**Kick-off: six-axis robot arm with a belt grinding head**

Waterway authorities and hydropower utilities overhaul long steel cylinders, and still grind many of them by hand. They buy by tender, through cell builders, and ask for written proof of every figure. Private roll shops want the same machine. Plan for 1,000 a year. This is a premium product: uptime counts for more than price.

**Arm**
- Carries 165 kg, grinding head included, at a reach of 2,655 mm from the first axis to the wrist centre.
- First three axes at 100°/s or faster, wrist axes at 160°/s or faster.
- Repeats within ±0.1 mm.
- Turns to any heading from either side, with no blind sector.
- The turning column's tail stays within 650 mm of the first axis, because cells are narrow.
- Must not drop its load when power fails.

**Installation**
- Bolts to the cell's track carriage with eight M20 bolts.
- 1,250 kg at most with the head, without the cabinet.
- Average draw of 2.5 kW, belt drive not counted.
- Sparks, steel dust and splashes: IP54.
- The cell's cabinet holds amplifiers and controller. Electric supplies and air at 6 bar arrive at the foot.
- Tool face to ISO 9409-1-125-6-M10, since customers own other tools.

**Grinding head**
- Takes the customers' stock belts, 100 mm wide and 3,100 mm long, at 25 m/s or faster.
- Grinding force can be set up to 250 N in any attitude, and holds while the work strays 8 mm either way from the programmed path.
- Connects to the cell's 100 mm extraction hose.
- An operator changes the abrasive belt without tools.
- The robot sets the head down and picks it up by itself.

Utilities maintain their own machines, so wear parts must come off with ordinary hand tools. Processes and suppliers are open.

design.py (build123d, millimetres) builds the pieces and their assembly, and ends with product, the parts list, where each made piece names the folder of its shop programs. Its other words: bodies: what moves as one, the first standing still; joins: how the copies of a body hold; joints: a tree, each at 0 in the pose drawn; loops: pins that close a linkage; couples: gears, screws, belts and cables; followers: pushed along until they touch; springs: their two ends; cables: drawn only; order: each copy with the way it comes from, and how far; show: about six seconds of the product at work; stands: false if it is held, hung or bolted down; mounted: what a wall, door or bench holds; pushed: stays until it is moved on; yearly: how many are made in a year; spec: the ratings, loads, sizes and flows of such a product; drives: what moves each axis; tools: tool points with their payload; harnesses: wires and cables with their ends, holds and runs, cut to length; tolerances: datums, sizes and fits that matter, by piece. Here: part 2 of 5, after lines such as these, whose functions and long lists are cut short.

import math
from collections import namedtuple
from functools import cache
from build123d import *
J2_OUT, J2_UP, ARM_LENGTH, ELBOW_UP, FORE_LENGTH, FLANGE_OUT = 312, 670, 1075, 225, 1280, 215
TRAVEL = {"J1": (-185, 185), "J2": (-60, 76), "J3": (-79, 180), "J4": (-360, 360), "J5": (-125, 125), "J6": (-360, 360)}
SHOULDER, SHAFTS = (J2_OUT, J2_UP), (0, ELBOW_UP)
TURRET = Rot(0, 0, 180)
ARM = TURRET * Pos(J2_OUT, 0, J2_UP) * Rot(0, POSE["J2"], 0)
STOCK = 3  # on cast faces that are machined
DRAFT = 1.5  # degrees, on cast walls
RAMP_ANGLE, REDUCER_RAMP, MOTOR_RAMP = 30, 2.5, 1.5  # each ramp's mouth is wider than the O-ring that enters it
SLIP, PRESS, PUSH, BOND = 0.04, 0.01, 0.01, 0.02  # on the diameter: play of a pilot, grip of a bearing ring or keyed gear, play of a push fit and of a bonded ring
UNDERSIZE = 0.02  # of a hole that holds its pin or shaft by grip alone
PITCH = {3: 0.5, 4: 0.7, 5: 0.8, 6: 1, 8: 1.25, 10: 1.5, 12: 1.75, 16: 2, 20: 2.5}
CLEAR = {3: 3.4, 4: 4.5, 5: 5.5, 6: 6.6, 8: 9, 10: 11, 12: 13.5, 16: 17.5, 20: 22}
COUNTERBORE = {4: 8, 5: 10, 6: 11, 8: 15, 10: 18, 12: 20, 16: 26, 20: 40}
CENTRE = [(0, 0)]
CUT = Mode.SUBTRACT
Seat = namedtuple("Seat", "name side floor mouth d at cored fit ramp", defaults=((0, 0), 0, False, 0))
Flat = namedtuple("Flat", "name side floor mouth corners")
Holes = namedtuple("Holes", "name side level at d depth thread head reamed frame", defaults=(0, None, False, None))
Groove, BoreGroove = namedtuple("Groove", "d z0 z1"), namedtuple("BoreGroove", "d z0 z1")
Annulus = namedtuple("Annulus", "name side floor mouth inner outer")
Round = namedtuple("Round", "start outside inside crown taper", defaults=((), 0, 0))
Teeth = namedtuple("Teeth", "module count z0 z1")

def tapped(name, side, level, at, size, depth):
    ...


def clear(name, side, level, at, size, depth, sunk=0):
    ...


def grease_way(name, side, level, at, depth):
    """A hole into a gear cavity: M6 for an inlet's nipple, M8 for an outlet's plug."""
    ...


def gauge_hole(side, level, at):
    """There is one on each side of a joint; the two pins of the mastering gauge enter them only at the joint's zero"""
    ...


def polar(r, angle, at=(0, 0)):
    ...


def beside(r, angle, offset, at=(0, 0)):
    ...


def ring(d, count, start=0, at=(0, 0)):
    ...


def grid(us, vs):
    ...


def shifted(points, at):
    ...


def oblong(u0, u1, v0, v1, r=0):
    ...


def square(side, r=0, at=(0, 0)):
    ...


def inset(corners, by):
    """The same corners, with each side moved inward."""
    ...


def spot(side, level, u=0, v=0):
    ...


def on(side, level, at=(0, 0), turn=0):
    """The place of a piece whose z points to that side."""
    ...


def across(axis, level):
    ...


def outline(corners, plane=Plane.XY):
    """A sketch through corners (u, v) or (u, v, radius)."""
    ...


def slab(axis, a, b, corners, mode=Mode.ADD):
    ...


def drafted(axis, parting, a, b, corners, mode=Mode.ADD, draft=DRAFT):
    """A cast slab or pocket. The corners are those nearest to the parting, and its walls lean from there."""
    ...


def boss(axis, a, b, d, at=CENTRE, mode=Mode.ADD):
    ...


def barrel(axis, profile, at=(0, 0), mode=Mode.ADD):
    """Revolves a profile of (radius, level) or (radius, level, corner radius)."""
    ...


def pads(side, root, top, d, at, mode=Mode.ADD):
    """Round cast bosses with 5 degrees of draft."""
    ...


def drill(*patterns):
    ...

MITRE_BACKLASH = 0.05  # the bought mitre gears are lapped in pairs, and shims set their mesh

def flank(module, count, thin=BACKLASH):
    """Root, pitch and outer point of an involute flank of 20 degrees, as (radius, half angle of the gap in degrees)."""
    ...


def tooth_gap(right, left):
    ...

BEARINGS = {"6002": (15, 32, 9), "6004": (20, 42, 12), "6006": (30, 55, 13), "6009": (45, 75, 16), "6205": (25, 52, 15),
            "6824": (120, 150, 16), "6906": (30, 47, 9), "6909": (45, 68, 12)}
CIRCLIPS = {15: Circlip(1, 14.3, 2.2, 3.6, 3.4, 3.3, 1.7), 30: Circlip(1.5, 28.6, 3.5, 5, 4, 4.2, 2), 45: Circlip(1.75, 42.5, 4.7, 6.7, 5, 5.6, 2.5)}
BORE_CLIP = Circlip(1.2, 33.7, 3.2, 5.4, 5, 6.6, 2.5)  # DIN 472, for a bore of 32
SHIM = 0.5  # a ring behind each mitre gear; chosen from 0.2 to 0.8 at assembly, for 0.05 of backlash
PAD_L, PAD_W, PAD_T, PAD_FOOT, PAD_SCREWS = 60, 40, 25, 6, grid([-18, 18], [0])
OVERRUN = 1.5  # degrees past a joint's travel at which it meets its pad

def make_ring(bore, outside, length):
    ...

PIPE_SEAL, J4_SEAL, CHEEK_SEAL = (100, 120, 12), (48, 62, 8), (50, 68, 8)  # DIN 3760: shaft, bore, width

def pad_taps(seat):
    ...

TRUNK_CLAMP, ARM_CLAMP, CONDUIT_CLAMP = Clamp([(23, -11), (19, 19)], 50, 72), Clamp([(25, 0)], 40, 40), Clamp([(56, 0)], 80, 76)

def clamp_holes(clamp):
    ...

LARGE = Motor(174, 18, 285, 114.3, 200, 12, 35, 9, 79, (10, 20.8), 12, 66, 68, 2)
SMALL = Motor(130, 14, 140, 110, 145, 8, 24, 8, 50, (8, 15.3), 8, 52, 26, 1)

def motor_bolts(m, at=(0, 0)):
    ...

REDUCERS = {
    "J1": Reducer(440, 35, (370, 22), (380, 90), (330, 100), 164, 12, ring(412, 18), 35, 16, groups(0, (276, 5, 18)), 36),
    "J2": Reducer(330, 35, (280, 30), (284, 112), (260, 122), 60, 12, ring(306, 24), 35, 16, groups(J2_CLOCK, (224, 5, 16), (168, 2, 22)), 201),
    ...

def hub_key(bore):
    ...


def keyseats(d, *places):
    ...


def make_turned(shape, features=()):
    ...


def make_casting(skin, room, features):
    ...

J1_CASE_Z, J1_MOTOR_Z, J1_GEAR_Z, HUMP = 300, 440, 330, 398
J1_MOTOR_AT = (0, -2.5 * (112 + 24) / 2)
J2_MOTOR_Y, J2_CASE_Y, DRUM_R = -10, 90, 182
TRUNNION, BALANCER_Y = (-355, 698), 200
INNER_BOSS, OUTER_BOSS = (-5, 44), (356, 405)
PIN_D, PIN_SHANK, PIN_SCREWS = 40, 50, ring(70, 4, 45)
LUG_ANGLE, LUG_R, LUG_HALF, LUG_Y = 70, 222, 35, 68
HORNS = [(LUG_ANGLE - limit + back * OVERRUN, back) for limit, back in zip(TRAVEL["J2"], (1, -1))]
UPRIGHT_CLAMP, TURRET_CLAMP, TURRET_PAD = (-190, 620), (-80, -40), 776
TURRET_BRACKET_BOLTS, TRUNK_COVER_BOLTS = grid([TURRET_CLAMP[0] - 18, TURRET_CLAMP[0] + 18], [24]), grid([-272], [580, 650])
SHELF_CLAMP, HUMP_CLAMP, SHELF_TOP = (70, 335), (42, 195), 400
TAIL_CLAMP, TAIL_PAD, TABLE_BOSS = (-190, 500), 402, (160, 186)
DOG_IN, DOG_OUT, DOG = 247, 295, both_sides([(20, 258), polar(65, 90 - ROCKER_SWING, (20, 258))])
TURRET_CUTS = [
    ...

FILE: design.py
    Seat("J2 case face", "+y", J2_CASE_Y, J2_CASE_Y + STOCK, 380, SHOULDER, 220),
    Seat("J2 case pilot", "+y", J2_CASE_Y - 32, J2_CASE_Y, REDUCERS["J2"].spigot[0], SHOULDER, 264, True, REDUCER_RAMP),
    tapped("J2 case", "+y", J2_CASE_Y, shifted(REDUCERS["J2"].case_bolts, SHOULDER), 12, 24),
    Seat("outer trunnion face", "+y", OUTER_BOSS[1], OUTER_BOSS[1] + STOCK, 140, TRUNNION, 42),
    Seat("outer trunnion bore", "+y", OUTER_BOSS[0] - 1, OUTER_BOSS[1], PIN_SHANK, TRUNNION, 42, True),
    tapped("outer trunnion pin", "+y", OUTER_BOSS[1], shifted(PIN_SCREWS, TRUNNION), 6, 14),
    Seat("conduit pad", "+y", TAIL_PAD, TAIL_PAD + STOCK, 120, TAIL_CLAMP),
    tapped("conduit clamp", "+y", TAIL_PAD, shifted(clamp_holes(CONDUIT_CLAMP), TAIL_CLAMP), 6, 12),
    Seat("J2 motor face", "-y", J2_MOTOR_Y, J2_MOTOR_Y - STOCK, 256, SHOULDER, 80),
    Seat("J2 motor pilot", "-y", J2_MOTOR_Y + 8, J2_MOTOR_Y, LARGE.pilot, SHOULDER, 80, True, MOTOR_RAMP),
    tapped("J2 motor", "-y", J2_MOTOR_Y, motor_bolts(LARGE, SHOULDER), 12, 20),
    grease_way("J2 grease inlet", "-y", J2_MOTOR_Y, polar(105, 270, SHOULDER), 38),
    grease_way("J2 grease outlet", "-y", J2_MOTOR_Y, polar(105, 90, SHOULDER), 38),
    Seat("inner trunnion face", "-y", INNER_BOSS[0], INNER_BOSS[0] - STOCK, 140, TRUNNION, 42),
    Seat("inner trunnion bore", "-y", INNER_BOSS[1] + 1, INNER_BOSS[0], PIN_SHANK, TRUNNION, 42, True),
    tapped("inner trunnion pin", "-y", INNER_BOSS[0], shifted(PIN_SCREWS, TRUNNION), 6, 14),
    Seat("trunk clamp pad", "-y", 5, 5 - STOCK, 108, UPRIGHT_CLAMP),
    tapped("trunk clamp", "-y", 5, shifted([p[::-1] for p in clamp_holes(TRUNK_CLAMP)], UPRIGHT_CLAMP), 6, 13),
    *[Seat("cover pad", "-y", 5, 5 - STOCK, 32, p) for p in TRUNK_COVER_BOLTS],
    tapped("trunk cover", "-y", 5, TRUNK_COVER_BOLTS, 8, 14),
    Flat("cable bracket pad", "+z", TURRET_PAD, TURRET_PAD + STOCK, oblong(TURRET_CLAMP[0] - 46, TURRET_CLAMP[0] + 46, -14, 55, 11)),
    tapped("cable bracket", "+z", TURRET_PAD, TURRET_BRACKET_BOLTS, 8, 16),
    tapped("equipment", "+z", 762, grid([-255, -215], [24]), 12, 22),
    tapped("lifting eye", "+z", 366, [TABLE_BOSS], 16, 26),
    tapped("equipment", "+y", 396, grid([-75, -50, -25, 0], [336]), 8, 16),
    gauge_hole("+y", DOG_OUT, (0, 285)),
    gauge_hole("+x", J2_OUT + DRUM_R, (78, J2_UP)),
]


# The mould parts in the middle of the upright. What stands between upright and outer arm, and the motor's block, is drawn upward out of core boxes.
TURRET_PARTING, UPRIGHT, OUTER_ARM, TABLE_UNDER = 24, (10, 38), (362, 390), 304
OUTER_ARM_EDGE = [(-160, 320), (10, 320), (10, 548, 30), (-330, 745), (-400, 665), (-290, 480, 150)]
# The neck is a closed frame round a web, as wide as the drum; its foot spreads over the J1 bolt circle.
NECK = [(150, TABLE_UNDER), (330, TABLE_UNDER), (330, 340, 12), (305, 385, 50), (318, 455, 60), (372, 508), (165, 610), (112, 450, 150), (105, 390)]
NECK_FRONT = [(-190, TABLE_UNDER - 5), (-190, 338), (-76, 356, 45), (-70, 620), (84, 620), (90, 356, 45), (200, 338), (200, TABLE_UNDER - 5)]
NECK_PLAN = [(90, -180), (200, -180), (335, -85, 40), (335, 95, 40), (195, 185), (90, 185)]
NECK_POCKET = [(142, 406, 22), (216, 360, 30), (266, 360, 24), (282, 484, 22), (180, 536, 22)]


@cache
def turret_neck():
    with BuildPart() as neck:
        drafted("y", TURRET_PARTING, -185, 190, NECK)
        slab("x", 80, 380, NECK_FRONT, Mode.INTERSECT)
        slab("z", TABLE_UNDER - 5, 440, [*NECK_PLAN, (90, 250), (400, 250), (400, -250), (90, -250)], CUT)
        for a, b in ((-100, UPRIGHT[0] - 4), (UPRIGHT[1] + 4, 120)):
            drafted("y", TURRET_PARTING, a, b, NECK_POCKET, CUT, 3)
        fillet([e for y in (UPRIGHT[0] - 4, UPRIGHT[1] + 4) for e in neck.edges().filter_by(Plane.XZ).filter_by_position(Axis.Y, y - 0.1, y + 0.1)], 12)
    return neck.part


@cache
def turret_skin():
    with BuildPart() as skin:
        # upright and inner balancer arm, with a bead along its top and a foot that runs out to the table's rim
        drafted("y", TURRET_PARTING, *UPRIGHT, [(-250, 330), (140, 330), (215, 560), (190, 790), (60, 752, 300), (-355, 745), (-385, 660), (-275, 450, 120)])
        drafted("y", TURRET_PARTING, *UPRIGHT, oblong(-85, 105, 380, 660, 50), CUT)
        drafted("y", TURRET_PARTING, -3, 44, [(250, 835), (70, 772, 300), (-355, 756), (-355, 726), (76, 742, 330), (190, 770)])
        loft([outline([(-284 + lean, TABLE_UNDER), (-100, TABLE_UNDER), (-100, top), (-180, top, 30), (-230, top - 46, 30), (-282 + lean, top - 52, 8)], across("y", y))
              for y, top, lean in ((-12, 396, 2), (8, 412, 1), (TURRET_PARTING, 440, 0), (40, 412, 1), (60, 396, 8))], ruled=True)
        barrel("y", [(0, INNER_BOSS[0] - STOCK), (61, INNER_BOSS[0] - STOCK), (63, TURRET_PARTING), (62, INNER_BOSS[1], 5), (0, INNER_BOSS[1])], TRUNNION)
        pads("-y", 12, 5 - STOCK, 100, [UPRIGHT_CLAMP])
        pads("-y", 12, 5 - STOCK, 26, TRUNK_COVER_BOLTS)
        drafted("y", TURRET_PARTING, -1, 42, oblong(TURRET_CLAMP[0] - 34, TURRET_CLAMP[0] + 34, 750, TURRET_PAD + STOCK))
        # table
        barrel("z", [(0, TABLE_UNDER), (280, TABLE_UNDER), (279, 346, 5), (222, 352, 30), (172, HUMP, 25), (0, HUMP)])
        drafted("z", 340, 340, J1_MOTOR_Z + STOCK, square(186, 22, J1_MOTOR_AT))
        add(turret_neck())
        # shoulder drum, with the shroud round the motor
        barrel("y", [(0, -90), (DRUM_R - 3, -90, 4), (DRUM_R, TURRET_PARTING), (DRUM_R - 2, J2_CASE_Y + STOCK, 6), (0, J2_CASE_Y + STOCK)], SHOULDER)
        barrel("y", [(0, J2_MOTOR_Y - STOCK), (163, J2_MOTOR_Y - STOCK, 14), (168, -90, 4), (174, -90), (174, -95), (0, -95)], SHOULDER, CUT)
        for angle, back in HORNS:
            drafted("y", TURRET_PARTING, TURRET_PARTING, J2_CASE_Y - 1, [(*beside(r, angle, back * (LUG_HALF + PAD_T + depth), SHOULDER), corner)
                                                                         for r, depth, corner in ((150, -1, 0), (LUG_R + 35, -1, 4), (LUG_R + 31, 29, 12), (100, 83, 0))])
        # shelf and outer balancer arm
        drafted("z", TABLE_UNDER, TABLE_UNDER, 358, [(-215, 150), (190, 150), (175, 320, 40), (40, 397, 40), (-170, 397, 20)])
        drafted("z", 350, 350, SHELF_TOP + STOCK, [(36, 285, 8), (175, 285, 8), (170, 318, 10), (100, 357, 10), (36, 357, 8)])
        drafted("z", 350, 350, SHELF_TOP + STOCK, shifted(oblong(-35, 35, -19, 19, 8), HUMP_CLAMP))
        drafted("y", TURRET_PARTING, *OUTER_ARM, OUTER_ARM_EDGE)
        drafted("y", TURRET_PARTING, 358, 400, [(13, 557, 6), (-325, 753), (-338, 730), (-8, 538, 10), (-8, 340), (13, 340)])
        barrel("y", [(0, OUTER_BOSS[0]), (63, OUTER_BOSS[0], 5), (60, OUTER_BOSS[1] + STOCK), (0, OUTER_BOSS[1] + STOCK)], TRUNNION)
        loft([outline(oblong(-152 - half, -152 + half, y, 370), across("z", z)) for z, half, y in ((345, 14, 190), (440, 11, 340))])
        pads("+y", 385, TAIL_PAD + STOCK, 100, [TAIL_CLAMP])
        pads("+z", 345, 366, 40, [TABLE_BOSS])
        # the underside rises from the parting; the J1 case's boss and the dog for the J1 stop hang from it
        slab("x", -300, 350, [(TURRET_PARTING, TABLE_UNDER - 20), *[polar(400, angle, (TURRET_PARTING, TABLE_UNDER + 0.5)) for angle in (-5, DRAFT)], (TURRET_PARTING, TABLE_UNDER + 0.5),
                              *[polar(400, angle, (TURRET_PARTING, TABLE_UNDER + 0.5)) for angle in (180 - DRAFT, 185)]], CUT)
        barrel("z", [(0, J1_CASE_Z - STOCK), (226, J1_CASE_Z - STOCK), (238, 320), (0, 320)])
        slab("y", DOG_IN, DOG_OUT, DOG)
    return skin.part


@cache
def turret_room():
    with BuildPart() as room:
        step = 321  # the pinion's pocket runs down to here, and opens into the reducer's pilot
        barrel("z", [(0, 280), (182, 280), (182, step), (152, step), (152, 359, 3), (50, 359), (50, 410), (0, 410)])
        boss("z", step, 460, 76, [J1_MOTOR_AT])
        barrel("y", [(0, -30), (40, -30), (40, 24), (132, 24, 8), (132, 61), (137, 61), (137, 110), (0, 110)], SHOULDER)
        for a, b in (INNER_BOSS, OUTER_BOSS):
            boss("y", a - 10, b + 10, 42, [TRUNNION])
    return room.part


def make_turret():
    return make_casting(turret_skin(), turret_room(), TURRET_CUTS)


# ---------------------------------------------------------------- lower arm
ELBOW, CRANK_PIN, ARM_PARTING, ARM_WALL = (0, ARM_LENGTH), (-245, 10), 196, 10
# z, rear x, front x, inner y, outer y, how far the front face leans back
ARM_ROWS = [(10, -150, 160, 158, 316, 20), (130, -128, 196, 155, 318, 50), (260, -110, 198, 136, 318, 60), (450, -98, 199, 132, 315, 52),
            (650, -97, 199, 148, 311, 38), (830, -118, 196, 163, 307, 25), (960, -146, 188, 173, 305, 14), (1065, -162, 163, 174, 304, 12)]
J2_OUT_Y, J2_FLOOR, J2_RIM = J2_CASE_Y + REDUCERS["J2"].carrier[1], 247, 325
J3_MOTOR_Y, J3_CASE_Y = -15, 105
J3_OUT_Y, J3_FLOOR, J3_RIM = J3_CASE_Y + REDUCERS["J3"].carrier[1], 231, 312
FORK = (154, 176, 224, 266)
ARM_PAD = 326
HARNESS_X, CONDUIT_X, RAIL_X, RAILS = 20, -15, 108, (330, 760)
COVER_BOLTS = grid([HARNESS_X - 62, HARNESS_X + 62], [450, 690])
RAIL_BOLTS = grid([RAIL_X], [205, RAILS[0]]), grid([RAIL_X], [RAILS[1] - 19, RAILS[1] + 19])
ARM_CLAMPS = [(HARNESS_X, RAILS[0]), (HARNESS_X, 880)]
SPARE_BOSSES, HUB_PLUGS = [(127, 873), (-75, 879)], [ELBOW, polar(67, 90, ELBOW)]
WINDOWS = [(60, 320), (60, 760)]
J2_PADS = [Rot(0, -LUG_ANGLE, 0) * on(side, s * LUG_HALF, (LUG_R, LUG_Y)) for s, side in ((1, "+z"), (-1, "-z"))]
J2_LUG = [(*beside(r, LUG_ANGLE, v), corner) for r, v, corner in oblong(LUG_R - 33, LUG_R + 35, -LUG_HALF, LUG_HALF, 3)]
# The forearm lands flat on this lug: folded right back with the pad behind its gear case, and lowered with the pad on the horn of its flank
GEAR_FACE, J3_PAD_AT, J3_HORN_ANGLE, J3_HORN_R = -90, (138, 172), 36, 222
J3_LUG = [*[(*beside(GEAR_FACE - PAD_T, TRAVEL["J3"][1] + OVERRUN, J3_PAD_AT[1] + s * 33, ELBOW), 4) for s in (-1, 1)],
          *[(*polar(J3_HORN_R + s * 34, TRAVEL["J3"][0] - OVERRUN + J3_HORN_ANGLE, ELBOW), 4) for s in (1, -1)]]
J3_DOWN_PAD = Rot(0, -J3_HORN_ANGLE, 0) * on("-z", PAD_T, (J3_HORN_R, J3_PAD_AT[0]))
ARM_CUTS = [
    Seat("J2 skirt floor", "-y", J2_OUT_Y - 5, J2_OUT_Y - 5 - STOCK, 292),
    Seat("J2 carrier pilot", "-y", J2_OUT_Y, J2_OUT_Y - 5, REDUCERS["J2"].carrier[0], fit=True),
    Seat("J3 skirt floor", "-y", J3_OUT_Y - 5, J3_OUT_Y - 5 - STOCK, 260, ELBOW),
    Seat("J3 carrier pilot", "-y", J3_OUT_Y, J3_OUT_Y - 5, REDUCERS["J3"].carrier[0], ELBOW, fit=True),
    *[pad_taps(seat) for seat in J2_PADS],
    clear("J2 carrier", "+y", J2_FLOOR + 4, REDUCERS["J2"].out_bolts, 16, J2_FLOOR + 4 - J2_OUT_Y, 4),
    clear("J3 carrier", "+y", J3_FLOOR + 4, shifted(REDUCERS["J3"].out_bolts, ELBOW), 12, J3_FLOOR + 4 - J3_OUT_Y, 4),
    Seat("crank pin face", "+y", FORK[3], FORK[3] + STOCK, 104, CRANK_PIN, 32),
    Seat("crank pin bore", "+y", FORK[0] - 1, FORK[3], PIN_D, CRANK_PIN, 32, True),
    tapped("crank pin", "+y", FORK[3], shifted(PIN_SCREWS, CRANK_PIN), 6, 14),
    Flat("bosses", "+y", ARM_PAD, ARM_PAD + STOCK, oblong(-120, 175, 180, 925, 40)),
    tapped("cover, rails", "+y", ARM_PAD, COVER_BOLTS + RAIL_BOLTS[0] + RAIL_BOLTS[1] + SPARE_BOSSES, 8, 14),
    tapped("harness clamps", "+y", ARM_PAD, [(x + v, z) for x, z in ARM_CLAMPS for _, v in clamp_holes(ARM_CLAMP)], 6, 12),
    tapped("hub plugs", "+y", J3_FLOOR + 14, HUB_PLUGS, 8, 12),
    gauge_hole("+x", 179, (166, 0)),
    gauge_hole("-x", -174, (182, ARM_LENGTH)),
]


def arm_section(z, rear, front, inner, outer, lean, wall=0):
    r = 20 - wall
    return outline([(front - 3 - wall, inner + wall, r), (front - wall, ARM_PARTING), (front - lean - wall, outer - wall, r),
                    (rear + 14 + wall, outer - wall, r + 10), (rear + wall, ARM_PARTING), (rear + 3 + wall, inner + wall, r)], across("z", z))


@cache
def arm_skin():
    with BuildPart() as skin:
        loft([arm_section(*row) for row in ARM_ROWS])
        barrel("y", [(0, 150), (177, 150, 6), (180, ARM_PARTING), (174, J2_RIM, 12), (0, J2_RIM)])
        barrel("y", [(0, 168), (172, 168, 6), (174, ARM_PARTING), (169, J3_RIM, 9), (0, J3_RIM)], ELBOW)
        lug = [(-100, 250), (-165, 125, 200), (-297, 52, 52), (-297, -30, 52), (-100, -135)]
        slab("y", FORK[0], FORK[1], lug)
        slab("y", FORK[2], FORK[3] - 4, lug)
        pads("+y", FORK[3] - 6, FORK[3] + STOCK, 92, [CRANK_PIN])
        # dished hubs outside, skirts round the reducers inside
        barrel("y", [(0, J2_FLOOR + 12), (60, J2_FLOOR + 12, 6), (66, J2_FLOOR + 4, 4), (146, J2_FLOOR + 4, 14), (156, J2_RIM + 5), (0, J2_RIM + 5)], mode=CUT)
        barrel("y", [(0, J3_FLOOR + 14), (30, J3_FLOOR + 14, 6), (36, J3_FLOOR + 4, 4), (140, J3_FLOOR + 4, 20), (155, J3_RIM + 5), (0, J3_RIM + 5)], ELBOW, CUT)
        barrel("y", [(0, 140), (156, 140), (152, J2_OUT_Y - 5 - STOCK, 4), (0, J2_OUT_Y - 5 - STOCK)], mode=CUT)
        barrel("y", [(0, 160), (146, 160), (142, J3_OUT_Y - 5 - STOCK, 6), (0, J3_OUT_Y - 5 - STOCK)], ELBOW, CUT)
        pads("+y", 301, ARM_PAD + STOCK, 32, COVER_BOLTS + RAIL_BOLTS[0] + RAIL_BOLTS[1] + SPARE_BOSSES)
        pads("+y", 301, ARM_PAD + STOCK, 66, ARM_CLAMPS)
        pads("+y", J3_FLOOR, J3_FLOOR + 14, 36, HUB_PLUGS[1:])
        slab("y", LUG_Y - PAD_W / 2 - 2, 165, J2_LUG)
        slab("y", J3_PAD_AT[0] - 16, 185, J3_LUG)
    return skin.part


@cache
def arm_room():
    with BuildPart() as room:
        loft([arm_section(*row, ARM_WALL) for row in ARM_ROWS])
        boss("y", 100, 350, 342, [(0, 0), ELBOW], CUT)
        boss("y", 100, 190, 130, [polar(LUG_R - 6, LUG_ANGLE)], CUT)  # both lugs are rooted in solid iron that runs into the hubs
        boss("y", 100, 204, 124, [(140, ARM_LENGTH - 168)], CUT)
        boss("y", 100, 190, 70, WINDOWS)
        boss("y", FORK[0] - 10, FORK[3] + 10, 32, [CRANK_PIN])
    return room.part


def make_lower_arm():
    return make_casting(arm_skin(), arm_room(), ARM_CUTS)


# ---------------------------------------------------------------- balancer
# Its frame lies on the trunnion axis, x toward the crank pin.
# Three nested springs, 50 N/mm together, pull with 7.4 kN when the arm is upright and with 19 kN at full reach, where they take 4,600 N m off J2.
# They stay 35 clear of solid at the stop. Their ends are ground square; a full stroke cycles the wire by 430 MPa, so they are sent out to be shot-peened and preset
CRANK = (TURRET.inverse() * ARM * Pos(CRANK_PIN[0], 0, CRANK_PIN[1])).position - spot("y", 0, *TRUNNION)
CAN = TURRET * Pos(TRUNNION[0], BALANCER_Y, TRUNNION[1]) * Rot(0, -math.degrees(math.atan2(CRANK.Z, CRANK.X)), 0)
CAN_R, CAN_BORE, CAN_REAR, CAN_FRONT, CAN_BOSS, CAN_PLUG = 133, 246, -144, 320, 151, (0, 96)
CAN_FLANGE = [(*polar(r, 90 * k + angle), corner) for k in range(4) for r, angle, corner in ((145, 0, 300), (180, 45, 24))]
CAN_PLATE_T, CAN_BOLTS, CAN_LID_BOLTS = 40, grid([-104, 104], [-104, 104]), ring(124, 4, 45)
EYE_NECK, ROD_L, ROD_THREAD, ROD_NUT_T, PISTON_T = 56, 474, 26, 12, 14
ROD_REAR = CRANK.length - EYE_NECK - ROD_L
SPRINGS = {"outer": (236, 20, 6.75), "middle": (184, 16, 9), "inner": (140, 12.5, 12)}  # outside, wire, active coils; the middle one is wound left-handed
# On the piston and on the front plate, each spring's whole end turn sits on a spigot; the spigots keep the springs 6 apart
SPIGOT_H, SPRING_TRACKS = 20, [(d - 2 * wire - 2, d + 3) for d, wire, _ in SPRINGS.values()]
SPRING_SEAT, CAN_FACE = CAN_FRONT + SPIGOT_H, CAN_FRONT + CAN_PLATE_T
SPRING_FREE, SPRING_FITTED = 595, round(SPRING_SEAT - ROD_REAR, 2)
BUSH_D, ROD_BUSH_L, WIPER_D, WIPER_L = 44, 30, 50, 7
TRUNNION_BUSH = Round(-24, [(BUSH_D, 0), (53, 2)], [(PIN_D, 2)])
CAN_CUTS = [
    Seat("front face", "+x", CAN_FRONT, CAN_FRONT + STOCK, 380, cored=CAN_BORE - 6),
    tapped("front plate", "+x", CAN_FRONT, CAN_BOLTS, 16, 28),
    tapped("lid", "-x", CAN_REAR, CAN_LID_BOLTS, 6, 20),
    grease_way("grease plug", "-x", CAN_REAR, CAN_PLUG, 22),
    *[cut for s, side in ((1, "+y"), (-1, "-y")) for cut in (
        Seat("trunnion face", side, s * CAN_BOSS, s * (CAN_BOSS + STOCK), 100),
        Seat("trunnion bush", side, s * (CAN_BOSS - 24.5), s * CAN_BOSS, BUSH_D, fit=True))],
]
# The rod runs in two bushes, 128 apart, behind a wiper
GUIDE_BOLTS, GUIDE_D, GUIDE_REAR, GUIDE_FRONT = ring(88, 4), 64, CAN_FACE - 180, CAN_FACE - 14
ROD_GUIDE = Round(GUIDE_REAR, [(GUIDE_D, CAN_FRONT - 10), (108, CAN_FRONT), (GUIDE_D - SLIP, GUIDE_FRONT)],
                  [(BUSH_D, GUIDE_REAR + ROD_BUSH_L), (PIN_D + 1, GUIDE_FRONT - 8 - ROD_BUSH_L), (BUSH_D, GUIDE_FRONT - 8), (WIPER_D, GUIDE_FRONT)])
ROD_GUIDE_CUTS = [clear("screws", "-z", CAN_FRONT - 10, GUIDE_BOLTS, 8, 10)]
CAN_PLATE_CUTS = [
    Annulus("can face", "-x", CAN_FRONT, CAN_FRONT - STOCK, SPRING_TRACKS[-1][0], 350),
    Seat("guide face", "-x", CAN_FRONT, CAN_FRONT - STOCK, 120, cored=58),
    *[Annulus("spring seat", "-x", SPRING_SEAT, CAN_FRONT, *track) for track in SPRING_TRACKS],
    Seat("rod guide", "-x", CAN_FACE + 0.5, CAN_FRONT, GUIDE_D, cored=58, fit=True),
    Holes("guide screws", "-x", CAN_FRONT - STOCK, GUIDE_BOLTS, 8 - PITCH[8], CAN_PLATE_T + STOCK + 1, (8, 22)),
    *[Seat("spot face", "+x", CAN_FACE - 4, CAN_FACE, COUNTERBORE[16], p) for p in CAN_BOLTS],
    clear("screws", "+x", CAN_FACE - 4, CAN_BOLTS, 16, CAN_PLATE_T)]
# Before the crank pin is drawn, the arm is stood upright and the stop screw turned in, until it bears in the socket of the piston's screw.
# The lid then carries the springs' 7.4 kN at its middle
CAN_LID_T, ROD_STOP_L = 12, 35
CAN_LID = ("x", CAN_REAR - CAN_LID_T, CAN_REAR, square(146, 73), [
    clear("screws", "-x", CAN_REAR - CAN_LID_T, CAN_LID_BOLTS, 6, CAN_LID_T),
    tapped("rod stop", "-x", CAN_REAR - CAN_LID_T, CENTRE, 12, CAN_LID_T + 2),
    Holes("vent", "-x", CAN_REAR - CAN_LID_T, [(0, -30)], 6, CAN_LID_T + 1)])
# The eye is screwed onto M24 x 2 with thread lock, and a nut is jammed against it while a spanner holds the rod by its flats
ROD_RELIEF = (ROD_L - ROD_NUT_T - 6, ROD_L - ROD_NUT_T - 2)
ROD = Round(0, [(PIN_D - SLIP, ROD_RELIEF[0]), (21, ROD_RELIEF[1]), (24, ROD_L + ROD_THREAD)])
ROD_CUTS = [tapped("piston screw", "-z", 0, CENTRE, 20, 36), *[Flat("spanner flat", side, s * 18, s * 20.5, oblong(-20, 20, 24, 44, 6)) for s, side in ((1, "+x"), (-1, "-x"))]]
# The piston's rear rim is stepped back, so that with the arm upright it stays clear of the cored corner of the can
PISTON_D, PISTON_RELIEF = SPRINGS["outer"][0] - 4, 6
PISTON = Round(-PISTON_T, [(PISTON_D - 2 * PISTON_RELIEF, PISTON_RELIEF - PISTON_T), (PISTON_D, 0), (SPRING_TRACKS[0][0], SPIGOT_H)], [(32, -10), (CLEAR[20], 0), (PIN_D, SPIGOT_H)])
PISTON_CUTS = [Annulus("spring seat", "+z", 0, SPIGOT_H, *track) for track in SPRING_TRACKS[1:]] + [Holes("air holes", "+z", SPIGOT_H, ring(76, 4), 8, SPIGOT_H + PISTON_T + 1)]
PIN_HEAD = 10
# The trunnion pins' shoulders, not the cast cheeks, hold the can sideways, with 0.5 of play on each side.
TRUNNION_PIN = Round(-77, [(PIN_D - SLIP, BALANCER_Y + CAN_BOSS + 2.5 - OUTER_BOSS[1]), (PIN_SHANK - SLIP / 2, 0), (92, PIN_HEAD)])

CRANK_PIN_SHAPE = Round(FORK[0] - FORK[3], [(PIN_D - SLIP, 0), (92, PIN_HEAD)])
PIN_CUTS = [clear("screws", "+z", PIN_HEAD, PIN_SCREWS, 6, PIN_HEAD, 5)]
TRUNNION_PIN_CUTS = [*PIN_CUTS, grease_way("grease inlet", "+z", PIN_HEAD, (0, 0), 30), Holes("grease way", "-z", TRUNNION_PIN.start, CENTRE, 8, 60)]


@cache
def can_skin():
    with BuildPart() as skin:
        barrel("x", [(0, CAN_REAR), (76, CAN_REAR), (80, CAN_REAR + 4), (CAN_R, CAN_REAR + 8, 36), (CAN_R, 300), (0, 300)])
        loft([outline(corners, across("x", x)) for x, corners in ((235, [(*p, 120) for p in ring(278, 8)]), (285, CAN_FLANGE), (CAN_FRONT + STOCK, CAN_FLANGE))], ruled=True)
        pads("-x", CAN_REAR + 14, CAN_REAR, 26, [CAN_PLUG])
        for s, side in ((1, "+y"), (-1, "-y")):
            pads(side, s * 110, s * (CAN_BOSS + STOCK), 84, CENTRE)
    return skin.part


@cache
def can_room():
    with BuildPart() as room:
        barrel("x", [(0, CAN_REAR - 30), (48, CAN_REAR - 30), (48, CAN_REAR + 18), (CAN_BORE / 2, CAN_REAR + 18, 16), (CAN_BORE / 2, CAN_FRONT + 30), (0, CAN_FRONT + 30)])
    return room.part


def make_balancer_can():
    return make_casting(can_skin(), can_room(), CAN_CUTS)


def can_plate_skin():
    with BuildPart() as skin:
        loft([outline(inset(CAN_FLANGE, by), across("x", x)) for x, by in ((CAN_FRONT - STOCK, 0), (CAN_FACE - 8, 1), (CAN_FACE, 8))], ruled=True)
    return skin.part


def can_plate_room():
    with BuildPart() as room:
        boss("x", CAN_FRONT - 10, CAN_FACE + 10, GUIDE_D - 2 * STOCK)
    return room.part


def make_balancer_front_plate():
    return make_casting(can_plate_skin(), can_plate_room(), CAN_PLATE_CUTS)


def make_spring(outside, wire, fitted=SPRING_FITTED):
    return make_ring(outside - 2 * wire, outside, fitted)


def make_rod_eye():
    with BuildPart() as eye:
        boss("y", -22, 22, 84)
        boss("x", -EYE_NECK, -25, 58)
        slab("y", -22, 22, square(2 * EYE_NECK + 2), Mode.INTERSECT)
        boss("y", -22, 22, PIN_D, mode=CUT)
        boss("x", -EYE_NECK, ROD_THREAD + 3 - EYE_NECK, 24, mode=CUT)
    return eye.part


# ---------------------------------------------------------------- forearm
MOTOR_FACE, NOSE, FORE_WALL = -110, 962, 10
J4_BEARING_X, SEAL_X, SEAL_CARRIER_D = 10, 920, 140
# x, underside z, top z, half width
FORE_ROWS = [(10, -158, 344, 101), (120, -112, 343, 101), (230, -32, 342, 100), (340, 38, 340, 98), (465, 81, 340, 95),
             (600, 96, 340, 92), (785, 104, 340, 88), (940, 112, 338, 84)]
WRIST_STAGE = 2 * (32 + 64) / 2
WRIST_MOTORS = {"J4": polar(WRIST_STAGE, 225, SHAFTS), "J5": polar(WRIST_STAGE, 135, SHAFTS), "J6": polar(WRIST_STAGE, 45, SHAFTS)}
PINION_OPENINGS = {"J4": 74, "J5": 74, "J6": 104}
PLATE_BOLTS, PLATE_DOWELS = [(0, 324), (-104, 225), (100, 208), (52, 157)], [(82, 178), (0, 352)]
TOP_PAD, SIDE_PAD = 350, 108
VALVE_BOLTS, JUNCTION_BOLTS = grid([422.5 + 170 * k for k in range(3)], [-22.5, 22.5]), grid([155.5, 222.5], [-35, 35])
ELBOW_BRACKET_AT, ELBOW_BRACKET_TURN = (165, 265), 38
ELBOW_BRACKET_BOLTS = [polar(s, ELBOW_BRACKET_TURN, ELBOW_BRACKET_AT) for s in (-20, 20)]
FORE_CLAMP = (130, 250)
FORE_CLAMP_BOLTS = shifted(clamp_holes(ARM_CLAMP), FORE_CLAMP)
PAD_METAL = 24  # from a pad's face to the hollow, so that its tapped holes stay blind
FORE_CUTS = [
    Seat("J3 case face", "+y", J3_CASE_Y, J3_CASE_Y + STOCK, 324, cored=236),
    Seat("J3 case pilot", "+y", J3_CASE_Y - 32, J3_CASE_Y, REDUCERS["J3"].spigot[0], cored=220, fit=True, ramp=REDUCER_RAMP),
    tapped("J3 case", "+y", J3_CASE_Y, REDUCERS["J3"].case_bolts, 12, 28),
    Seat("bracket pad", "+y", SIDE_PAD, SIDE_PAD + STOCK, 90, ELBOW_BRACKET_AT),
    tapped("cable bracket", "+y", SIDE_PAD, ELBOW_BRACKET_BOLTS, 8, 14),
    pad_taps(J3_DOWN_PAD),
    Flat("J3 motor face", "-y", J3_MOTOR_Y, J3_MOTOR_Y - STOCK, square(192, 11)),
    Seat("J3 motor pilot", "-y", J3_MOTOR_Y + 8, J3_MOTOR_Y, LARGE.pilot, cored=80, fit=True, ramp=MOTOR_RAMP),
    tapped("J3 motor", "-y", J3_MOTOR_Y, motor_bolts(LARGE), 12, 22),
    grease_way("J3 grease inlet", "-y", 1, (-20, -101), 28),
    grease_way("J3 grease outlet", "-y", 1, (-102, 0), 28),
    Seat("clamp pad", "-y", -SIDE_PAD, -SIDE_PAD - STOCK, 80, FORE_CLAMP),
    tapped("harness clamp", "-y", -SIDE_PAD, FORE_CLAMP_BOLTS, 6, 13),
    Flat("gear case face", "-x", GEAR_FACE, GEAR_FACE - STOCK, [(-152, 86, 11), (0, 86, 11), (0, 140), (174, 140, 11), (174, 376, 11), (-152, 376, 11)]),
    Seat("bearing face", "-x", J4_BEARING_X - 1, -17, 94, SHAFTS, 64),
    Seat("J4 shaft bearing", "-x", J4_BEARING_X + 17.5, J4_BEARING_X - 1, BEARINGS["6009"][1], SHAFTS, 64, True),
    tapped("stop pad", "-x", GEAR_FACE, shifted([p[::-1] for p in PAD_SCREWS], J3_PAD_AT), 6, 13),
    tapped("motor plate", "-x", GEAR_FACE, PLATE_BOLTS, 10, 24),
    Holes("dowels", "-x", GEAR_FACE, PLATE_DOWELS, 8, 14, reamed=True),
    Seat("J4 case face", "+x", NOSE, NOSE + STOCK, 260, SHAFTS, 150),
    Seat("J4 case pilot", "+x", NOSE - 14, NOSE, REDUCERS["J4"].spigot[0], SHAFTS, 130, True, REDUCER_RAMP),
    Seat("seal carrier", "+x", SEAL_X, NOSE - 14, SEAL_CARRIER_D, SHAFTS, 130, True),
    grease_way("J4 grease inlet", "-y", -120, (SEAL_X + 19, ELBOW_UP), 53),
    grease_way("J4 grease outlet", "+y", 120, (SEAL_X + 19, ELBOW_UP), 53),
    gauge_hole("-z", ELBOW_UP - 121, (NOSE - 12, 0)),
    gauge_hole("-x", -163, (92, 0)),
    tapped("J4 case", "+x", NOSE, shifted(REDUCERS["J4"].case_bolts, SHAFTS), 8, 18),
    Flat("equipment pads", "+z", TOP_PAD, TOP_PAD + STOCK, oblong(100, 820, -80, 80, 40)),
    tapped("equipment", "+z", TOP_PAD, VALVE_BOLTS + JUNCTION_BOLTS, 10, 15),
]


def fore_section(x, under, top, half, wall=0):
    """Flat sides between a round back and a keeled belly; both lean away from the parting at y = 0."""
    side = [(46 - wall / 2, under + 3 + wall, 40 - wall), (half - wall, under + 66 + wall / 3, 30 - wall), (half - wall, top - 54 - wall / 3, 50 - wall), (50 - wall / 2, top - 3 - wall, 50 - wall)]
    return outline([(0, under + wall), *side, (0, top - wall), *[(-y, z, r) for y, z, r in side[::-1]]], across("x", x))


@cache
def fore_skin():
    with BuildPart() as skin:
        loft([fore_section(*row) for row in FORE_ROWS])
        slab("y", -130, J3_MOTOR_Y - STOCK, square(200, 16), CUT)
        barrel("x", [(0, 720), (86, 720), (120, 915, 80), (120, NOSE + STOCK), (0, NOSE + STOCK)], SHAFTS)
        barrel("y", [(0, 1), (165, 1, 8), (161, J3_CASE_Y + STOCK), (0, J3_CASE_Y + STOCK)])
        slab("y", J3_MOTOR_Y - STOCK, 5, square(178, 14))
        slab("x", GEAR_FACE - STOCK, 30, [(-120, 102, 24), (-10, 102, 10), (80, 144, 20), (138, 235, 30), (138, 362, 30), (-138, 362, 30), (-138, 235, 30), (-120, 200, 30)])
        loft([outline(oblong(-half, half, low, top, 30), across("x", x)) for x, half, low, top in ((28, 134, 215, 358), (135, 70, 240, 325))], ruled=True)
        for x, _ in VALVE_BOLTS[::2]:
            slab("z", 325, TOP_PAD + STOCK, oblong(x - 18, x + 18, -40, 40, 17))
        slab("z", 320, TOP_PAD + STOCK, oblong(137, 241, -53, 53, 17))
        pads("+y", 76, SIDE_PAD + STOCK, 78, [ELBOW_BRACKET_AT])
        pads("-y", -92, -SIDE_PAD - STOCK, 68, [FORE_CLAMP])
        slab("y", 80, J3_PAD_AT[0] + PAD_W / 2, [(GEAR_FACE - STOCK, 141), (-30, 170), (10, 216, 6), (GEAR_FACE - STOCK, 216)])  # horns for the J3 stops
        loft([outline([(*beside(r, J3_HORN_ANGLE, v), corner) for r, v, corner in oblong(inner, J3_HORN_R + 36, PAD_T, PAD_T + depth, 5)], across("y", y))
              for y, inner, depth in ((90, 172, 64), (J3_PAD_AT[0] + PAD_W / 2, J3_HORN_R - 36, 26))], ruled=True)
        # the rib that runs from the elbow drum up the left flank
        loft([outline([(385, 190), (140, 110), (165, -30)], across("y", 94)), outline([(215, 108), (155, 88), (168, 45)], across("y", 118))], ruled=True)
    return skin.part


@cache
def fore_room():
    with BuildPart() as room:
        loft([fore_section(*row, FORE_WALL) for row in FORE_ROWS])
        slab("x", 36, SEAL_X - 12, oblong(-150, 150, -200, TOP_PAD - PAD_METAL), Mode.INTERSECT)
        pads("-y", SIDE_PAD, SIDE_PAD - PAD_METAL, 22, ELBOW_BRACKET_BOLTS, CUT)
        pads("+y", -SIDE_PAD, PAD_METAL - SIDE_PAD, 18, FORE_CLAMP_BOLTS, CUT)
        boss("y", -150, 150, 316, mode=CUT)
        boss("y", 66, 150, 140, [beside(J3_HORN_R - 16, J3_HORN_ANGLE, PAD_T + 26)], CUT)  # solid metal from the horn into the drum
        boss("x", 900, NOSE + 30, 130, [SHAFTS])
        boss("x", -30, 50, 64, [SHAFTS])
        boss("x", GEAR_FACE - 20, -17, 142, [SHAFTS])
        for axis, p in WRIST_MOTORS.items():
            boss("x", GEAR_FACE - 20, -17, PINION_OPENINGS[axis] + 4, [p])
        barrel("y", [(0, -40), (40, -40), (40, 20), (110, 20, 8), (110, 76), (121, 76), (121, 130), (0, 130)])
    return room.part


def make_forearm():
    return make_casting(fore_skin(), fore_room(), FORE_CUTS)


# Motor plate, cross cartridge, gear cover, connector box and encoder caps are bedded in flange sealant
MOTOR_PLATE = ("x", MOTOR_FACE, GEAR_FACE, [(-138, 90, 12), (-2, 90, 8), (-2, 142, 3), (80, 142, 20), (138, 235, 30), (138, 362, 14), (-138, 362, 14)], [
    *[Seat(f"{axis} motor pilot", "-x", MOTOR_FACE + 8, MOTOR_FACE, SMALL.pilot, p, PINION_OPENINGS[axis], True, MOTOR_RAMP) for axis, p in WRIST_MOTORS.items()],
    *[Seat("pinion opening", "-x", GEAR_FACE, MOTOR_FACE, d, WRIST_MOTORS[axis], d) for axis, d in PINION_OPENINGS.items()],
    tapped("motors", "-x", MOTOR_FACE, [q for p in WRIST_MOTORS.values() for q in motor_bolts(SMALL, p)], 8, 13),
    clear("screws", "-x", MOTOR_FACE, PLATE_BOLTS, 10, 20, 11),
    Holes("dowels", "-x", MOTOR_FACE, PLATE_DOWELS, 8, 22, reamed=True),
    grease_way("grease inlet", "-x", MOTOR_FACE, (30, 176), 21),
    grease_way("grease outlet", "-x", MOTOR_FACE, (55, 208), 21),
    Seat("J6 shaft bearing", "+x", GEAR_FACE - 10.5, GEAR_FACE, 32, SHAFTS, fit=True)])
# It holds the J4 shaft's front bearing, and with its lip seal shuts the J4 reducer's grease off from the hollow of the forearm; it is bonded in
# The lip runs on an induction-hardened and ground land of the shaft
J4_FRONT_X, J4_SEAL_X = NOSE - 26, SEAL_X + 3
SEAL_CARRIER = Round(SEAL_X, [(SEAL_CARRIER_D - BOND, SEAL_X + 12), (84, J4_FRONT_X + 12)],
                     [(J4_SEAL[0] + 4, J4_SEAL_X), (J4_SEAL[1], J4_FRONT_X), (BEARINGS["6909"][1] + BOND, J4_FRONT_X + 12)])

# Wrist drive: pinions are measured from the motors' flanges, wheels and shafts along the forearm from J3
WASHER_SEAT = SMALL.reach + 2
PINIONS = {
    "J4": (Round(SMALL.shoulder, [(44, 69), (68, 89)], [(SMALL.shaft, WASHER_SEAT), (34, 89)]), Teeth(2, 32, 69, 89), SMALL.key),
    "J5": (Round(SMALL.shoulder, [(44, 47), (68, 67)], [(SMALL.shaft, WASHER_SEAT), (34, 67)]), Teeth(2, 32, 47, 67), SMALL.key),
    "J6": (Round(SMALL.shoulder, [(44, 22), (100, 42), (44, WASHER_SEAT)], [(SMALL.shaft, WASHER_SEAT)]), Teeth(2, 48, 22, 42), SMALL.key),
}
J5_BEARING_X, J5_WHEEL_X, J6_WHEEL_X, STEADIES = -33, -62, -69, (255, 600, 940)
WHEELS = {
    "J4": (Round(-40, [(132, -22), (64, J4_BEARING_X - 2), (53, J4_BEARING_X)], [(47, -22.5), (45 - UNDERSIZE, J4_BEARING_X)]), Teeth(2, 64, -40, -22), hub_key(45)),
    "J5": (Round(J5_WHEEL_X, [(132, -44), (43, J5_BEARING_X - 1), (33.5, J5_BEARING_X)], [(30 - UNDERSIZE, J5_BEARING_X)]), Teeth(2, 64, J5_WHEEL_X, -44), hub_key(30)),
    "J6": (Round(GEAR_FACE, [(19, GEAR_FACE + 1), (26, -87), (100, J6_WHEEL_X)], [(15, J6_WHEEL_X)]), Teeth(2, 48, -87, J6_WHEEL_X), hub_key(15)),
}
# Mitre gears have their apex at the origin: module, teeth, toe face, bore, hub, end of the hub, middle of the key, set screw (size, length, place)
Mitre = namedtuple("Mitre", "module count toe bore hub back key screw")
J5_MITRE, J6_MITRE = Mitre(2.5, 30, 30, 30, 46, 72, 58, (6, 8, 51)), Mitre(2, 20, 14, 15, 25, 32, 23.5, (4, 5, 27.5))
MITRE_BEARING = J6_MITRE.back + SHIM  # from the apex to the bearing behind a J6 mitre gear
MITRE_SHOULDER = MITRE_BEARING + BEARINGS["6002"][2]
J4_OUT_X = NOSE + REDUCERS["J4"].carrier[1] - FORE_LENGTH
# A shaft: size of its seats, shape, middles of its keys, rear faces of its circlips.
# The three long ones are held at the wrist; their rear bearings float as the aluminium forearm warms.
# Those of J5 and J6 are too long for the lathe: each is shrunk by a spigot into a stub shaft, a joint good for over twice the motor's peak torque
Shaft = namedtuple("Shaft", "d shape keys clips")
SPLICE_X, SHRINK, J5_SPIGOT, J6_SPIGOT = 860, 0.03, (27, 60), (10, 36)
# Three bushes of oil-soaked sintered bronze steady the J6 shaft, which then whirls at about three times its top speed. Each sits in the J5 tube on two O-rings,
# squeezed by a fifth: they take up the scatter of the drawn bore, keep the bush from turning, and damp it
J5_BORE, STEADY_L, STEADY_RINGS = 21.2, 20, (4, 16)
STEADY, STEADY_GROOVES = Round(0, [(20.8, STEADY_L)], [(15.03, STEADY_L)]), [Groove(J5_BORE - 2.4, z - 1, z + 1) for z in STEADY_RINGS]
LONG_SHAFTS = {
    "J4": Shaft(45, Round(-21, [(45 + PRESS, J4_BEARING_X + 16), (J4_SEAL[0], J4_FRONT_X), (45 + PRESS, J4_FRONT_X + 12), (45 - PUSH, NOSE + 28)], [(34, NOSE + 28)]), (-5.5, NOSE + 5), [NOSE + 22]),
    "J5": Shaft(30, Round(-66, [(30 + PRESS, J5_BEARING_X + 9), (32, SPLICE_X), (J5_SPIGOT[0] + 2 * SHRINK, SPLICE_X + J5_SPIGOT[1])], [(J5_BORE, SPLICE_X + J5_SPIGOT[1])]),
                (-47.5,), [J5_WHEEL_X - CIRCLIPS[30].t]),
    "J6": Shaft(15, Round(GEAR_FACE - 9, [(15 + PRESS, -64), (15 - BOND, SPLICE_X), (J6_SPIGOT[0] + SHRINK, SPLICE_X + J6_SPIGOT[1])]), (-79.5,), [J6_WHEEL_X]),
}
STUB_SHAFTS = {
    "J5": Shaft(30, Round(SPLICE_X, [(32, FORE_LENGTH + J4_OUT_X), (30 + PRESS, FORE_LENGTH + J4_OUT_X + 12), (29.9, FORE_LENGTH - 84), (30 + PRESS, FORE_LENGTH - 44)],
                          [(J5_SPIGOT[0], SPLICE_X + J5_SPIGOT[1] + 1), (J5_BORE, FORE_LENGTH - 44)]), (FORE_LENGTH - J5_MITRE.key,), []),
    "J6": Shaft(15, Round(SPLICE_X, [(15 - BOND, FORE_LENGTH - MITRE_BEARING), (15 + PRESS, FORE_LENGTH - 14)]), (FORE_LENGTH - J6_MITRE.key,), [FORE_LENGTH - MITRE_SHOULDER - CIRCLIPS[15].t]),
}
J6_STUB_CUTS = [Holes("socket", "-z", SPLICE_X, CENTRE, J6_SPIGOT[0], J6_SPIGOT[1] + 4, reamed=True)]
CROSS_SHAFT = Shaft(15, Round(14, [(15 + PRESS, MITRE_SHOULDER), (19, 65), (15 + PRESS, 99.7)]), (J6_MITRE.key, 90), [])
CROSS_SHAFT_CUTS = [tapped("end screw", "+z", CROSS_SHAFT.shape.outside[-1][1], CENTRE, 5, 10)]


def grooves(s):
    return [Groove(CIRCLIPS[s.d].groove, z - 0.05, z + CIRCLIPS[s.d].t + 0.05) for z in s.clips]


def make_shaft(s, features=()):
    return make_turned(s.shape, [*keyseats(s.d, *s.keys), *grooves(s), *features])


# ---------------------------------------------------------------- wrist
def hub_tap(g):
    size, _, z = g.screw
    return Holes("set screw", "+y", g.hub / 2, [(0, z)], size - PITCH[size], (g.hub - g.bore) / 2 + 2, (size, (g.hub - g.bore) / 2 + 1))


def make_mitre_gear(g):
    pitch, lean = g.module * g.count / 2, math.sqrt(0.5)
    tip, root = g.module * lean, 1.6 * g.module * lean
    toe = g.toe / (pitch + root)

    def on_back_cone(r, angle):
        u, v = polar(r, angle)
        rise = (u - pitch / lean) * lean
        return Vector(pitch + rise, v, pitch - rise)

    right, left = ([on_back_cone(r, s * a) for r, a in flank(g.module, g.count / lean, MITRE_BACKLASH)] for s in (1, -1))
    gap = Solid.make_loft([tooth_gap([p * f for p in right], [p * f for p in left]) for f in (0.55, 1.05)], ruled=True)
    with BuildPart() as gear:
        barrel("z", [(g.bore / 2, g.toe), ((pitch - root) * toe, g.toe), ((pitch + tip) * toe, (pitch - tip) * toe), (pitch + tip, pitch - tip),
                     (pitch - 2 * root, pitch + 2 * root), (g.hub / 2, pitch + 2 * root), (g.hub / 2, g.back - 1), (g.bore / 2 + 2, g.back - 1), (g.bore / 2 + 2, g.back), (g.bore / 2, g.back)])
        with PolarLocations(0, g.count, 90 / g.count):
            add(gap, mode=CUT)
        if g is J5_MITRE:
            boss("z", g.toe, MITRE_SHOULDER, BEARINGS["6002"][1] - PRESS, mode=CUT)
        width, reach = hub_key(g.bore)
        slab("z", MITRE_SHOULDER + 2 if g is J5_MITRE else 0, g.back, oblong(0, reach, -width / 2, width / 2), CUT)
        drill(hub_tap(g))
    return gear.part


NECK_FLANGE, J5_CASE_Y, DISC_FACE, HUB_FACE = -222, -68, -42, 50
SLEEVE_BOLTS = [polar(34, a) for a in (0, 105, -105)]
WRIST_CUTS = [
    Seat("flange face", "-x", J4_OUT_X - 4, J4_OUT_X - 4 - STOCK, 220, cored=60),
    Seat("J4 carrier pilot", "-x", J4_OUT_X, J4_OUT_X - 4, REDUCERS["J4"].carrier[0], cored=76, fit=True),
    Seat("cartridge rim", "-x", J4_OUT_X + 6, J4_OUT_X, 92, cored=76),
    Seat("cartridge seat", "-x", -179, J4_OUT_X + 6, 82, cored=76, fit=True),
    Annulus("screw seats", "-x", NECK_FLANGE, NECK_FLANGE + 12, 128, 220),  # the cut runs out on the neck's fillet
    clear("J4 carrier", "-x", J4_OUT_X, REDUCERS["J4"].out_bolts, 12, NECK_FLANGE - J4_OUT_X),
    grease_way("grease outlet", "+z", 54, (-120, 0), 18),
    gauge_hole("-z", -105, (-240, 0)),
    gauge_hole("+z", 125, (0, -61)),
    tapped("equipment", "+y", 104, [(-238, 0)], 8, 12),
    Seat("J5 case face", "-y", J5_CASE_Y, J5_CASE_Y - STOCK, 262, cored=90),
    Seat("J5 case pilot", "-y", J5_CASE_Y + 11, J5_CASE_Y, REDUCERS["J5"].spigot[0], cored=96, fit=True, ramp=REDUCER_RAMP),
    Seat("hub face", "+y", HUB_FACE, HUB_FACE + 6, 90, cored=42),
    Seat("cross cartridge seat", "+y", 23, HUB_FACE, 48, cored=42, fit=True),
    tapped("cross cartridge", "+y", HUB_FACE, SLEEVE_BOLTS, 5, 11),
    clear("J5 case", "+y", DISC_FACE, REDUCERS["J5"].case_bolts, 8, DISC_FACE - J5_CASE_Y, STOCK),
]


@cache
def wrist_skin():
    with BuildPart() as skin:
        rear = J4_OUT_X - 4 - STOCK
        barrel("x", [(0, rear), (104, rear), (104, NECK_FLANGE + STOCK, 5), (64, NECK_FLANGE + STOCK, 8), (54, -165, 100), (53, -20), (0, -20)])
        barrel("y", [(0, J5_CASE_Y - STOCK), (124, J5_CASE_Y - STOCK), (124, DISC_FACE - 6, 8), (110, DISC_FACE - 5), (107, DISC_FACE), (64, DISC_FACE, 12), (62, HUB_FACE + 6, 10), (0, HUB_FACE + 6)])
    return skin.part


@cache
def wrist_room():
    with BuildPart() as room:
        barrel("x", [(0, -290), (38, -290), (38, -180), (43, -180), (43, -20), (0, -20)])
        barrel("y", [(0, -100), (48, -100), (48, 24, 6), (21, 24), (21, 80), (0, 80)])
    return room.part


def make_wrist_housing():
    return make_casting(wrist_skin(), wrist_room(), WRIST_CUTS)


NECK_BEARING = -J5_MITRE.back - SHIM - BEARINGS["6906"][2]
NECK_CARTRIDGE = Round(J4_OUT_X, [(90, J4_OUT_X + 6), (82 - SLIP / 2, -182), (58, NECK_BEARING + 9)],
                       [(47, J4_OUT_X + 9.1), (43, NECK_BEARING), (47, NECK_BEARING + 9)])  # its rim is shut in by the J4 carrier
CARTRIDGE_BORE = [(32, MITRE_SHOULDER), (27, 64.9)]  # each pair of bearings has 0.1 of end float
CHEEK_IN, POCKET_FLOOR, CHEEK_OUT, COVER_T = 60, 80, 109, 5
# The hand's cheek turns on the cross cartridge. A lip seal with a dust lip, packed with grease, shuts the gap and runs on a hardened land;
# behind it a circlip holds the bearing's inner ring against that land
CHEEK_BEARING_Y = POCKET_FLOOR - BEARINGS["6909"][2]
CHEEK_SEAL_Y = CHEEK_BEARING_Y - 0.5 - CHEEK_SEAL[2]
CROSS_CARTRIDGE = Round(32, [(48 - SLIP, HUB_FACE), (84, 58), (CHEEK_SEAL[0], CHEEK_BEARING_Y), (45 + PRESS, 85)], [*CARTRIDGE_BORE, (32, 85)])
CHEEK_JOURNAL = Shaft(45, CROSS_CARTRIDGE, (), [POCKET_FLOOR + 0.05])
CROSS_CARTRIDGE_CUTS = [*grooves(CHEEK_JOURNAL), clear("screws", "+z", 58, SLEEVE_BOLTS, 5, 8, 5)]
HAND_CARTRIDGE = Round(32, [(48 - SLIP / 2, 80), (54, 83)], [*CARTRIDGE_BORE, (32, 83)])
WRIST_GEAR = (Round(74, [(20, 75), (26, 86), (60, 100)], [(15, 100)]), Teeth(2, 28, 86, 100), hub_key(15))
# The idler's bearing lies between a shoulder of the gear and a circlip in its hub
IDLER_BEARING_Y = 88
IDLER_GEAR = (Round(84, [(44, 86), (60, 100)], [(32 - PRESS, 97), (27, 100)]), Teeth(2, 28, 86, 100))
IDLER_GROOVE = BoreGroove(BORE_CLIP.groove, IDLER_BEARING_Y - BORE_CLIP.t - 0.1, IDLER_BEARING_Y)
IDLER_STUD = Round(66, [(15.04, 80), (20, IDLER_BEARING_Y), (15 - PUSH, 96.7)])
IDLER_STUD_CUTS = [tapped("end screw", "+z", IDLER_STUD.outside[-1][1], CENTRE, 5, 10)]
IDLER_X = 2 * 28
J6_APEX, J6_CASE_X = 2 * IDLER_X, 158
J5_OUT_Y = J5_CASE_Y - REDUCERS["J5"].carrier[1]
BRIDGE_Y, SIDE_PLATE_T = J5_OUT_Y + 3, 20
CHEEK = [(-69, -68, 56), (J6_CASE_X - 2, -68, 10), (J6_CASE_X, 0), (J6_CASE_X - 2, 68, 10), (-69, 68, 56), (-71, 0)]
HAND_STOCK = STOCK + 2  # at the parting, z = 0, from where the draft thins it
COVER_SCREWS = [(-50, -26), (-50, 26), (0, -55), (0, 55), (75, -55), (75, 55), (143, -42), (143, 42)]
BRIDGE_BOLTS, BRIDGE_DOWELS = grid([145], [-51, -21, 0, 21, 51]), grid([137], [-36, 36])  # the dowels carry J5's torque
HAND_BOSS, CARTRIDGE_SCREW = 33, (J6_APEX, 45)
HAND_CUTS = [
    Flat("cover face", "+y", CHEEK_OUT, CHEEK_OUT + HAND_STOCK, oblong(-115, 205, -110, 110, 40)),
    Flat("gear pocket", "+y", POCKET_FLOOR, CHEEK_OUT, oblong(-37, J6_APEX + 35, -37, 37, 35)),
    Seat("cheek bearing", "+y", CHEEK_IN - 1, POCKET_FLOOR, 68, cored=60, fit=True),
    Seat("cartridge seat", "+y", 27, POCKET_FLOOR, 48, (J6_APEX, 0), 42, True),
    Holes("idler stud", "+y", POCKET_FLOOR, [(IDLER_X, 0)], 15, 22, reamed=True),
    tapped("cover", "+y", CHEEK_OUT, COVER_SCREWS, 6, 13),
    Seat("J6 case face", "+x", J6_CASE_X, J6_CASE_X + HAND_STOCK, 210, cored=40),
    Seat("J6 case pilot", "+x", J6_CASE_X - 11, J6_CASE_X, REDUCERS["J6"].spigot[0], cored=50, fit=True, ramp=REDUCER_RAMP),
    tapped("J6 case", "+x", J6_CASE_X, REDUCERS["J6"].case_bolts, 8, 13),
    grease_way("grease outlet", "+z", HAND_BOSS, (J6_APEX, 0), 18),
    tapped("cartridge", "+z", HAND_BOSS, [CARTRIDGE_SCREW], 6, 12),
    Flat("bridge face", "-y", BRIDGE_Y, BRIDGE_Y - HAND_STOCK, oblong(105, 175, -80, 80, 11)),
    tapped("side plate", "-y", BRIDGE_Y, BRIDGE_BOLTS, 10, 19),
    Holes("dowels", "-y", BRIDGE_Y, BRIDGE_DOWELS, 10 - UNDERSIZE, 22, reamed=True),
    gauge_hole("-z", -100, (151, 0)),
]


@cache
def hand_skin():
    with BuildPart() as skin:
        # cheek, boss, disc and bridge in turn, each trimmed to its draft
        slab("y", CHEEK_IN - 0.5, CHEEK_OUT + 10, CHEEK)
        fillet(skin.edges().group_by(Axis.Y)[0], 7)
        drafted("z", 0, -110, 110, oblong(-90, 180, CHEEK_IN, CHEEK_OUT + HAND_STOCK), Mode.INTERSECT)
        slab("y", -36, CHEEK_IN + 6, [(J6_APEX - HAND_BOSS, -HAND_BOSS, HAND_BOSS), (140, -HAND_BOSS), (140, HAND_BOSS), (J6_APEX - HAND_BOSS, HAND_BOSS, HAND_BOSS)])
        drafted("z", 0, -110, 110, oblong(-90, 180, -33, 130), Mode.INTERSECT)
        barrel("x", [(0, 127), (30, 127), (90, 133, 8), (99, 143, 8), (99, J6_CASE_X + 10), (0, J6_CASE_X + 10)])
        loft([outline([(x + 2, -half, 3), (J6_CASE_X - 2, -half, 3), (J6_CASE_X, 0), (J6_CASE_X - 2, half, 3), (x + 2, half, 3), (x, 0)], across("y", y))
              for y, x, half in ((BRIDGE_Y - 10, 125, 61), (-96, 125, 69), (-82, 128.5, 72), (-50, 128.5, 78))], ruled=True)
        drafted("z", 0, -110, 110, oblong(-90, J6_CASE_X + HAND_STOCK, BRIDGE_Y - HAND_STOCK, 130), Mode.INTERSECT)
    return skin.part


@cache
def hand_room():
    with BuildPart() as room:
        barrel("y", [(0, -24), (25, -24, 5), (25, 28), (21, 28), (21, 130), (0, 130)], (J6_APEX, 0))
        boss("x", J6_APEX, 190, 47)
        boss("y", 40, 130, 60)
        slab("y", POCKET_FLOOR + STOCK, 130, oblong(-34, J6_APEX + 32, -34, 34, 32))
    return room.part


def make_hand():
    return make_casting(hand_skin(), hand_room(), HAND_CUTS)


GEAR_COVER = ("y", CHEEK_OUT, CHEEK_OUT + COVER_T, [(-68, -66, 54), (100, -66, 40), (156, -54, 10), (156, 54, 10), (100, 66, 40), (-68, 66, 54)], [
    clear("screws", "+y", CHEEK_OUT + COVER_T, COVER_SCREWS, 6, COVER_T), tapped("grease inlet", "+y", CHEEK_OUT + COVER_T, [(28, -27)], 6, COVER_T + 2),
    tapped("plugs", "+y", CHEEK_OUT + COVER_T, [(-12, 27), (58, -29)], 8, COVER_T + 3)])
SIDE_FACE = BRIDGE_Y - SIDE_PLATE_T
HAND_CHUTE_AT, HAND_CHUTE_TURN, CHUTE_SPAN = (80, 46), 80, 50
SIDE_PLATE = ("y", SIDE_FACE, BRIDGE_Y, [(-96, -122, 95), (J6_CASE_X, -62, 10), (J6_CASE_X, 62, 10), (-96, 122, 95)], [
    Seat("J5 carrier pilot", "+y", J5_OUT_Y, BRIDGE_Y, REDUCERS["J5"].carrier[0], fit=True),
    Holes("dowels", "-y", SIDE_FACE, BRIDGE_DOWELS, 10, SIDE_PLATE_T + 2, reamed=True),
    gauge_hole("+z", 101, (0, SIDE_FACE + 9)),
    tapped("conduit bracket", "-y", SIDE_FACE, ring(CHUTE_SPAN, 2, HAND_CHUTE_TURN + 90, HAND_CHUTE_AT), 8, 10),
    clear("carrier, bridge", "-y", SIDE_FACE, REDUCERS["J5"].out_bolts + BRIDGE_BOLTS, 10, SIDE_PLATE_T, 9)])

# Tool flange to ISO 9409-1-125-6-M10; z = 0 is the tool face, and +z looks back at the wrist.
FLANGE_T = FLANGE_OUT - J6_CASE_X - REDUCERS["J6"].carrier[1]
TOOL_PILOT, TOOL_BOLTS, TOOL_DOWEL = 80, ring(125, 6, 30), [polar(125 / 2, 0)]
TOOL_FLANGE = Round(0, [(160, FLANGE_T + 3)], [(TOOL_PILOT, FLANGE_T), (REDUCERS["J6"].carrier[0], FLANGE_T + 3)])
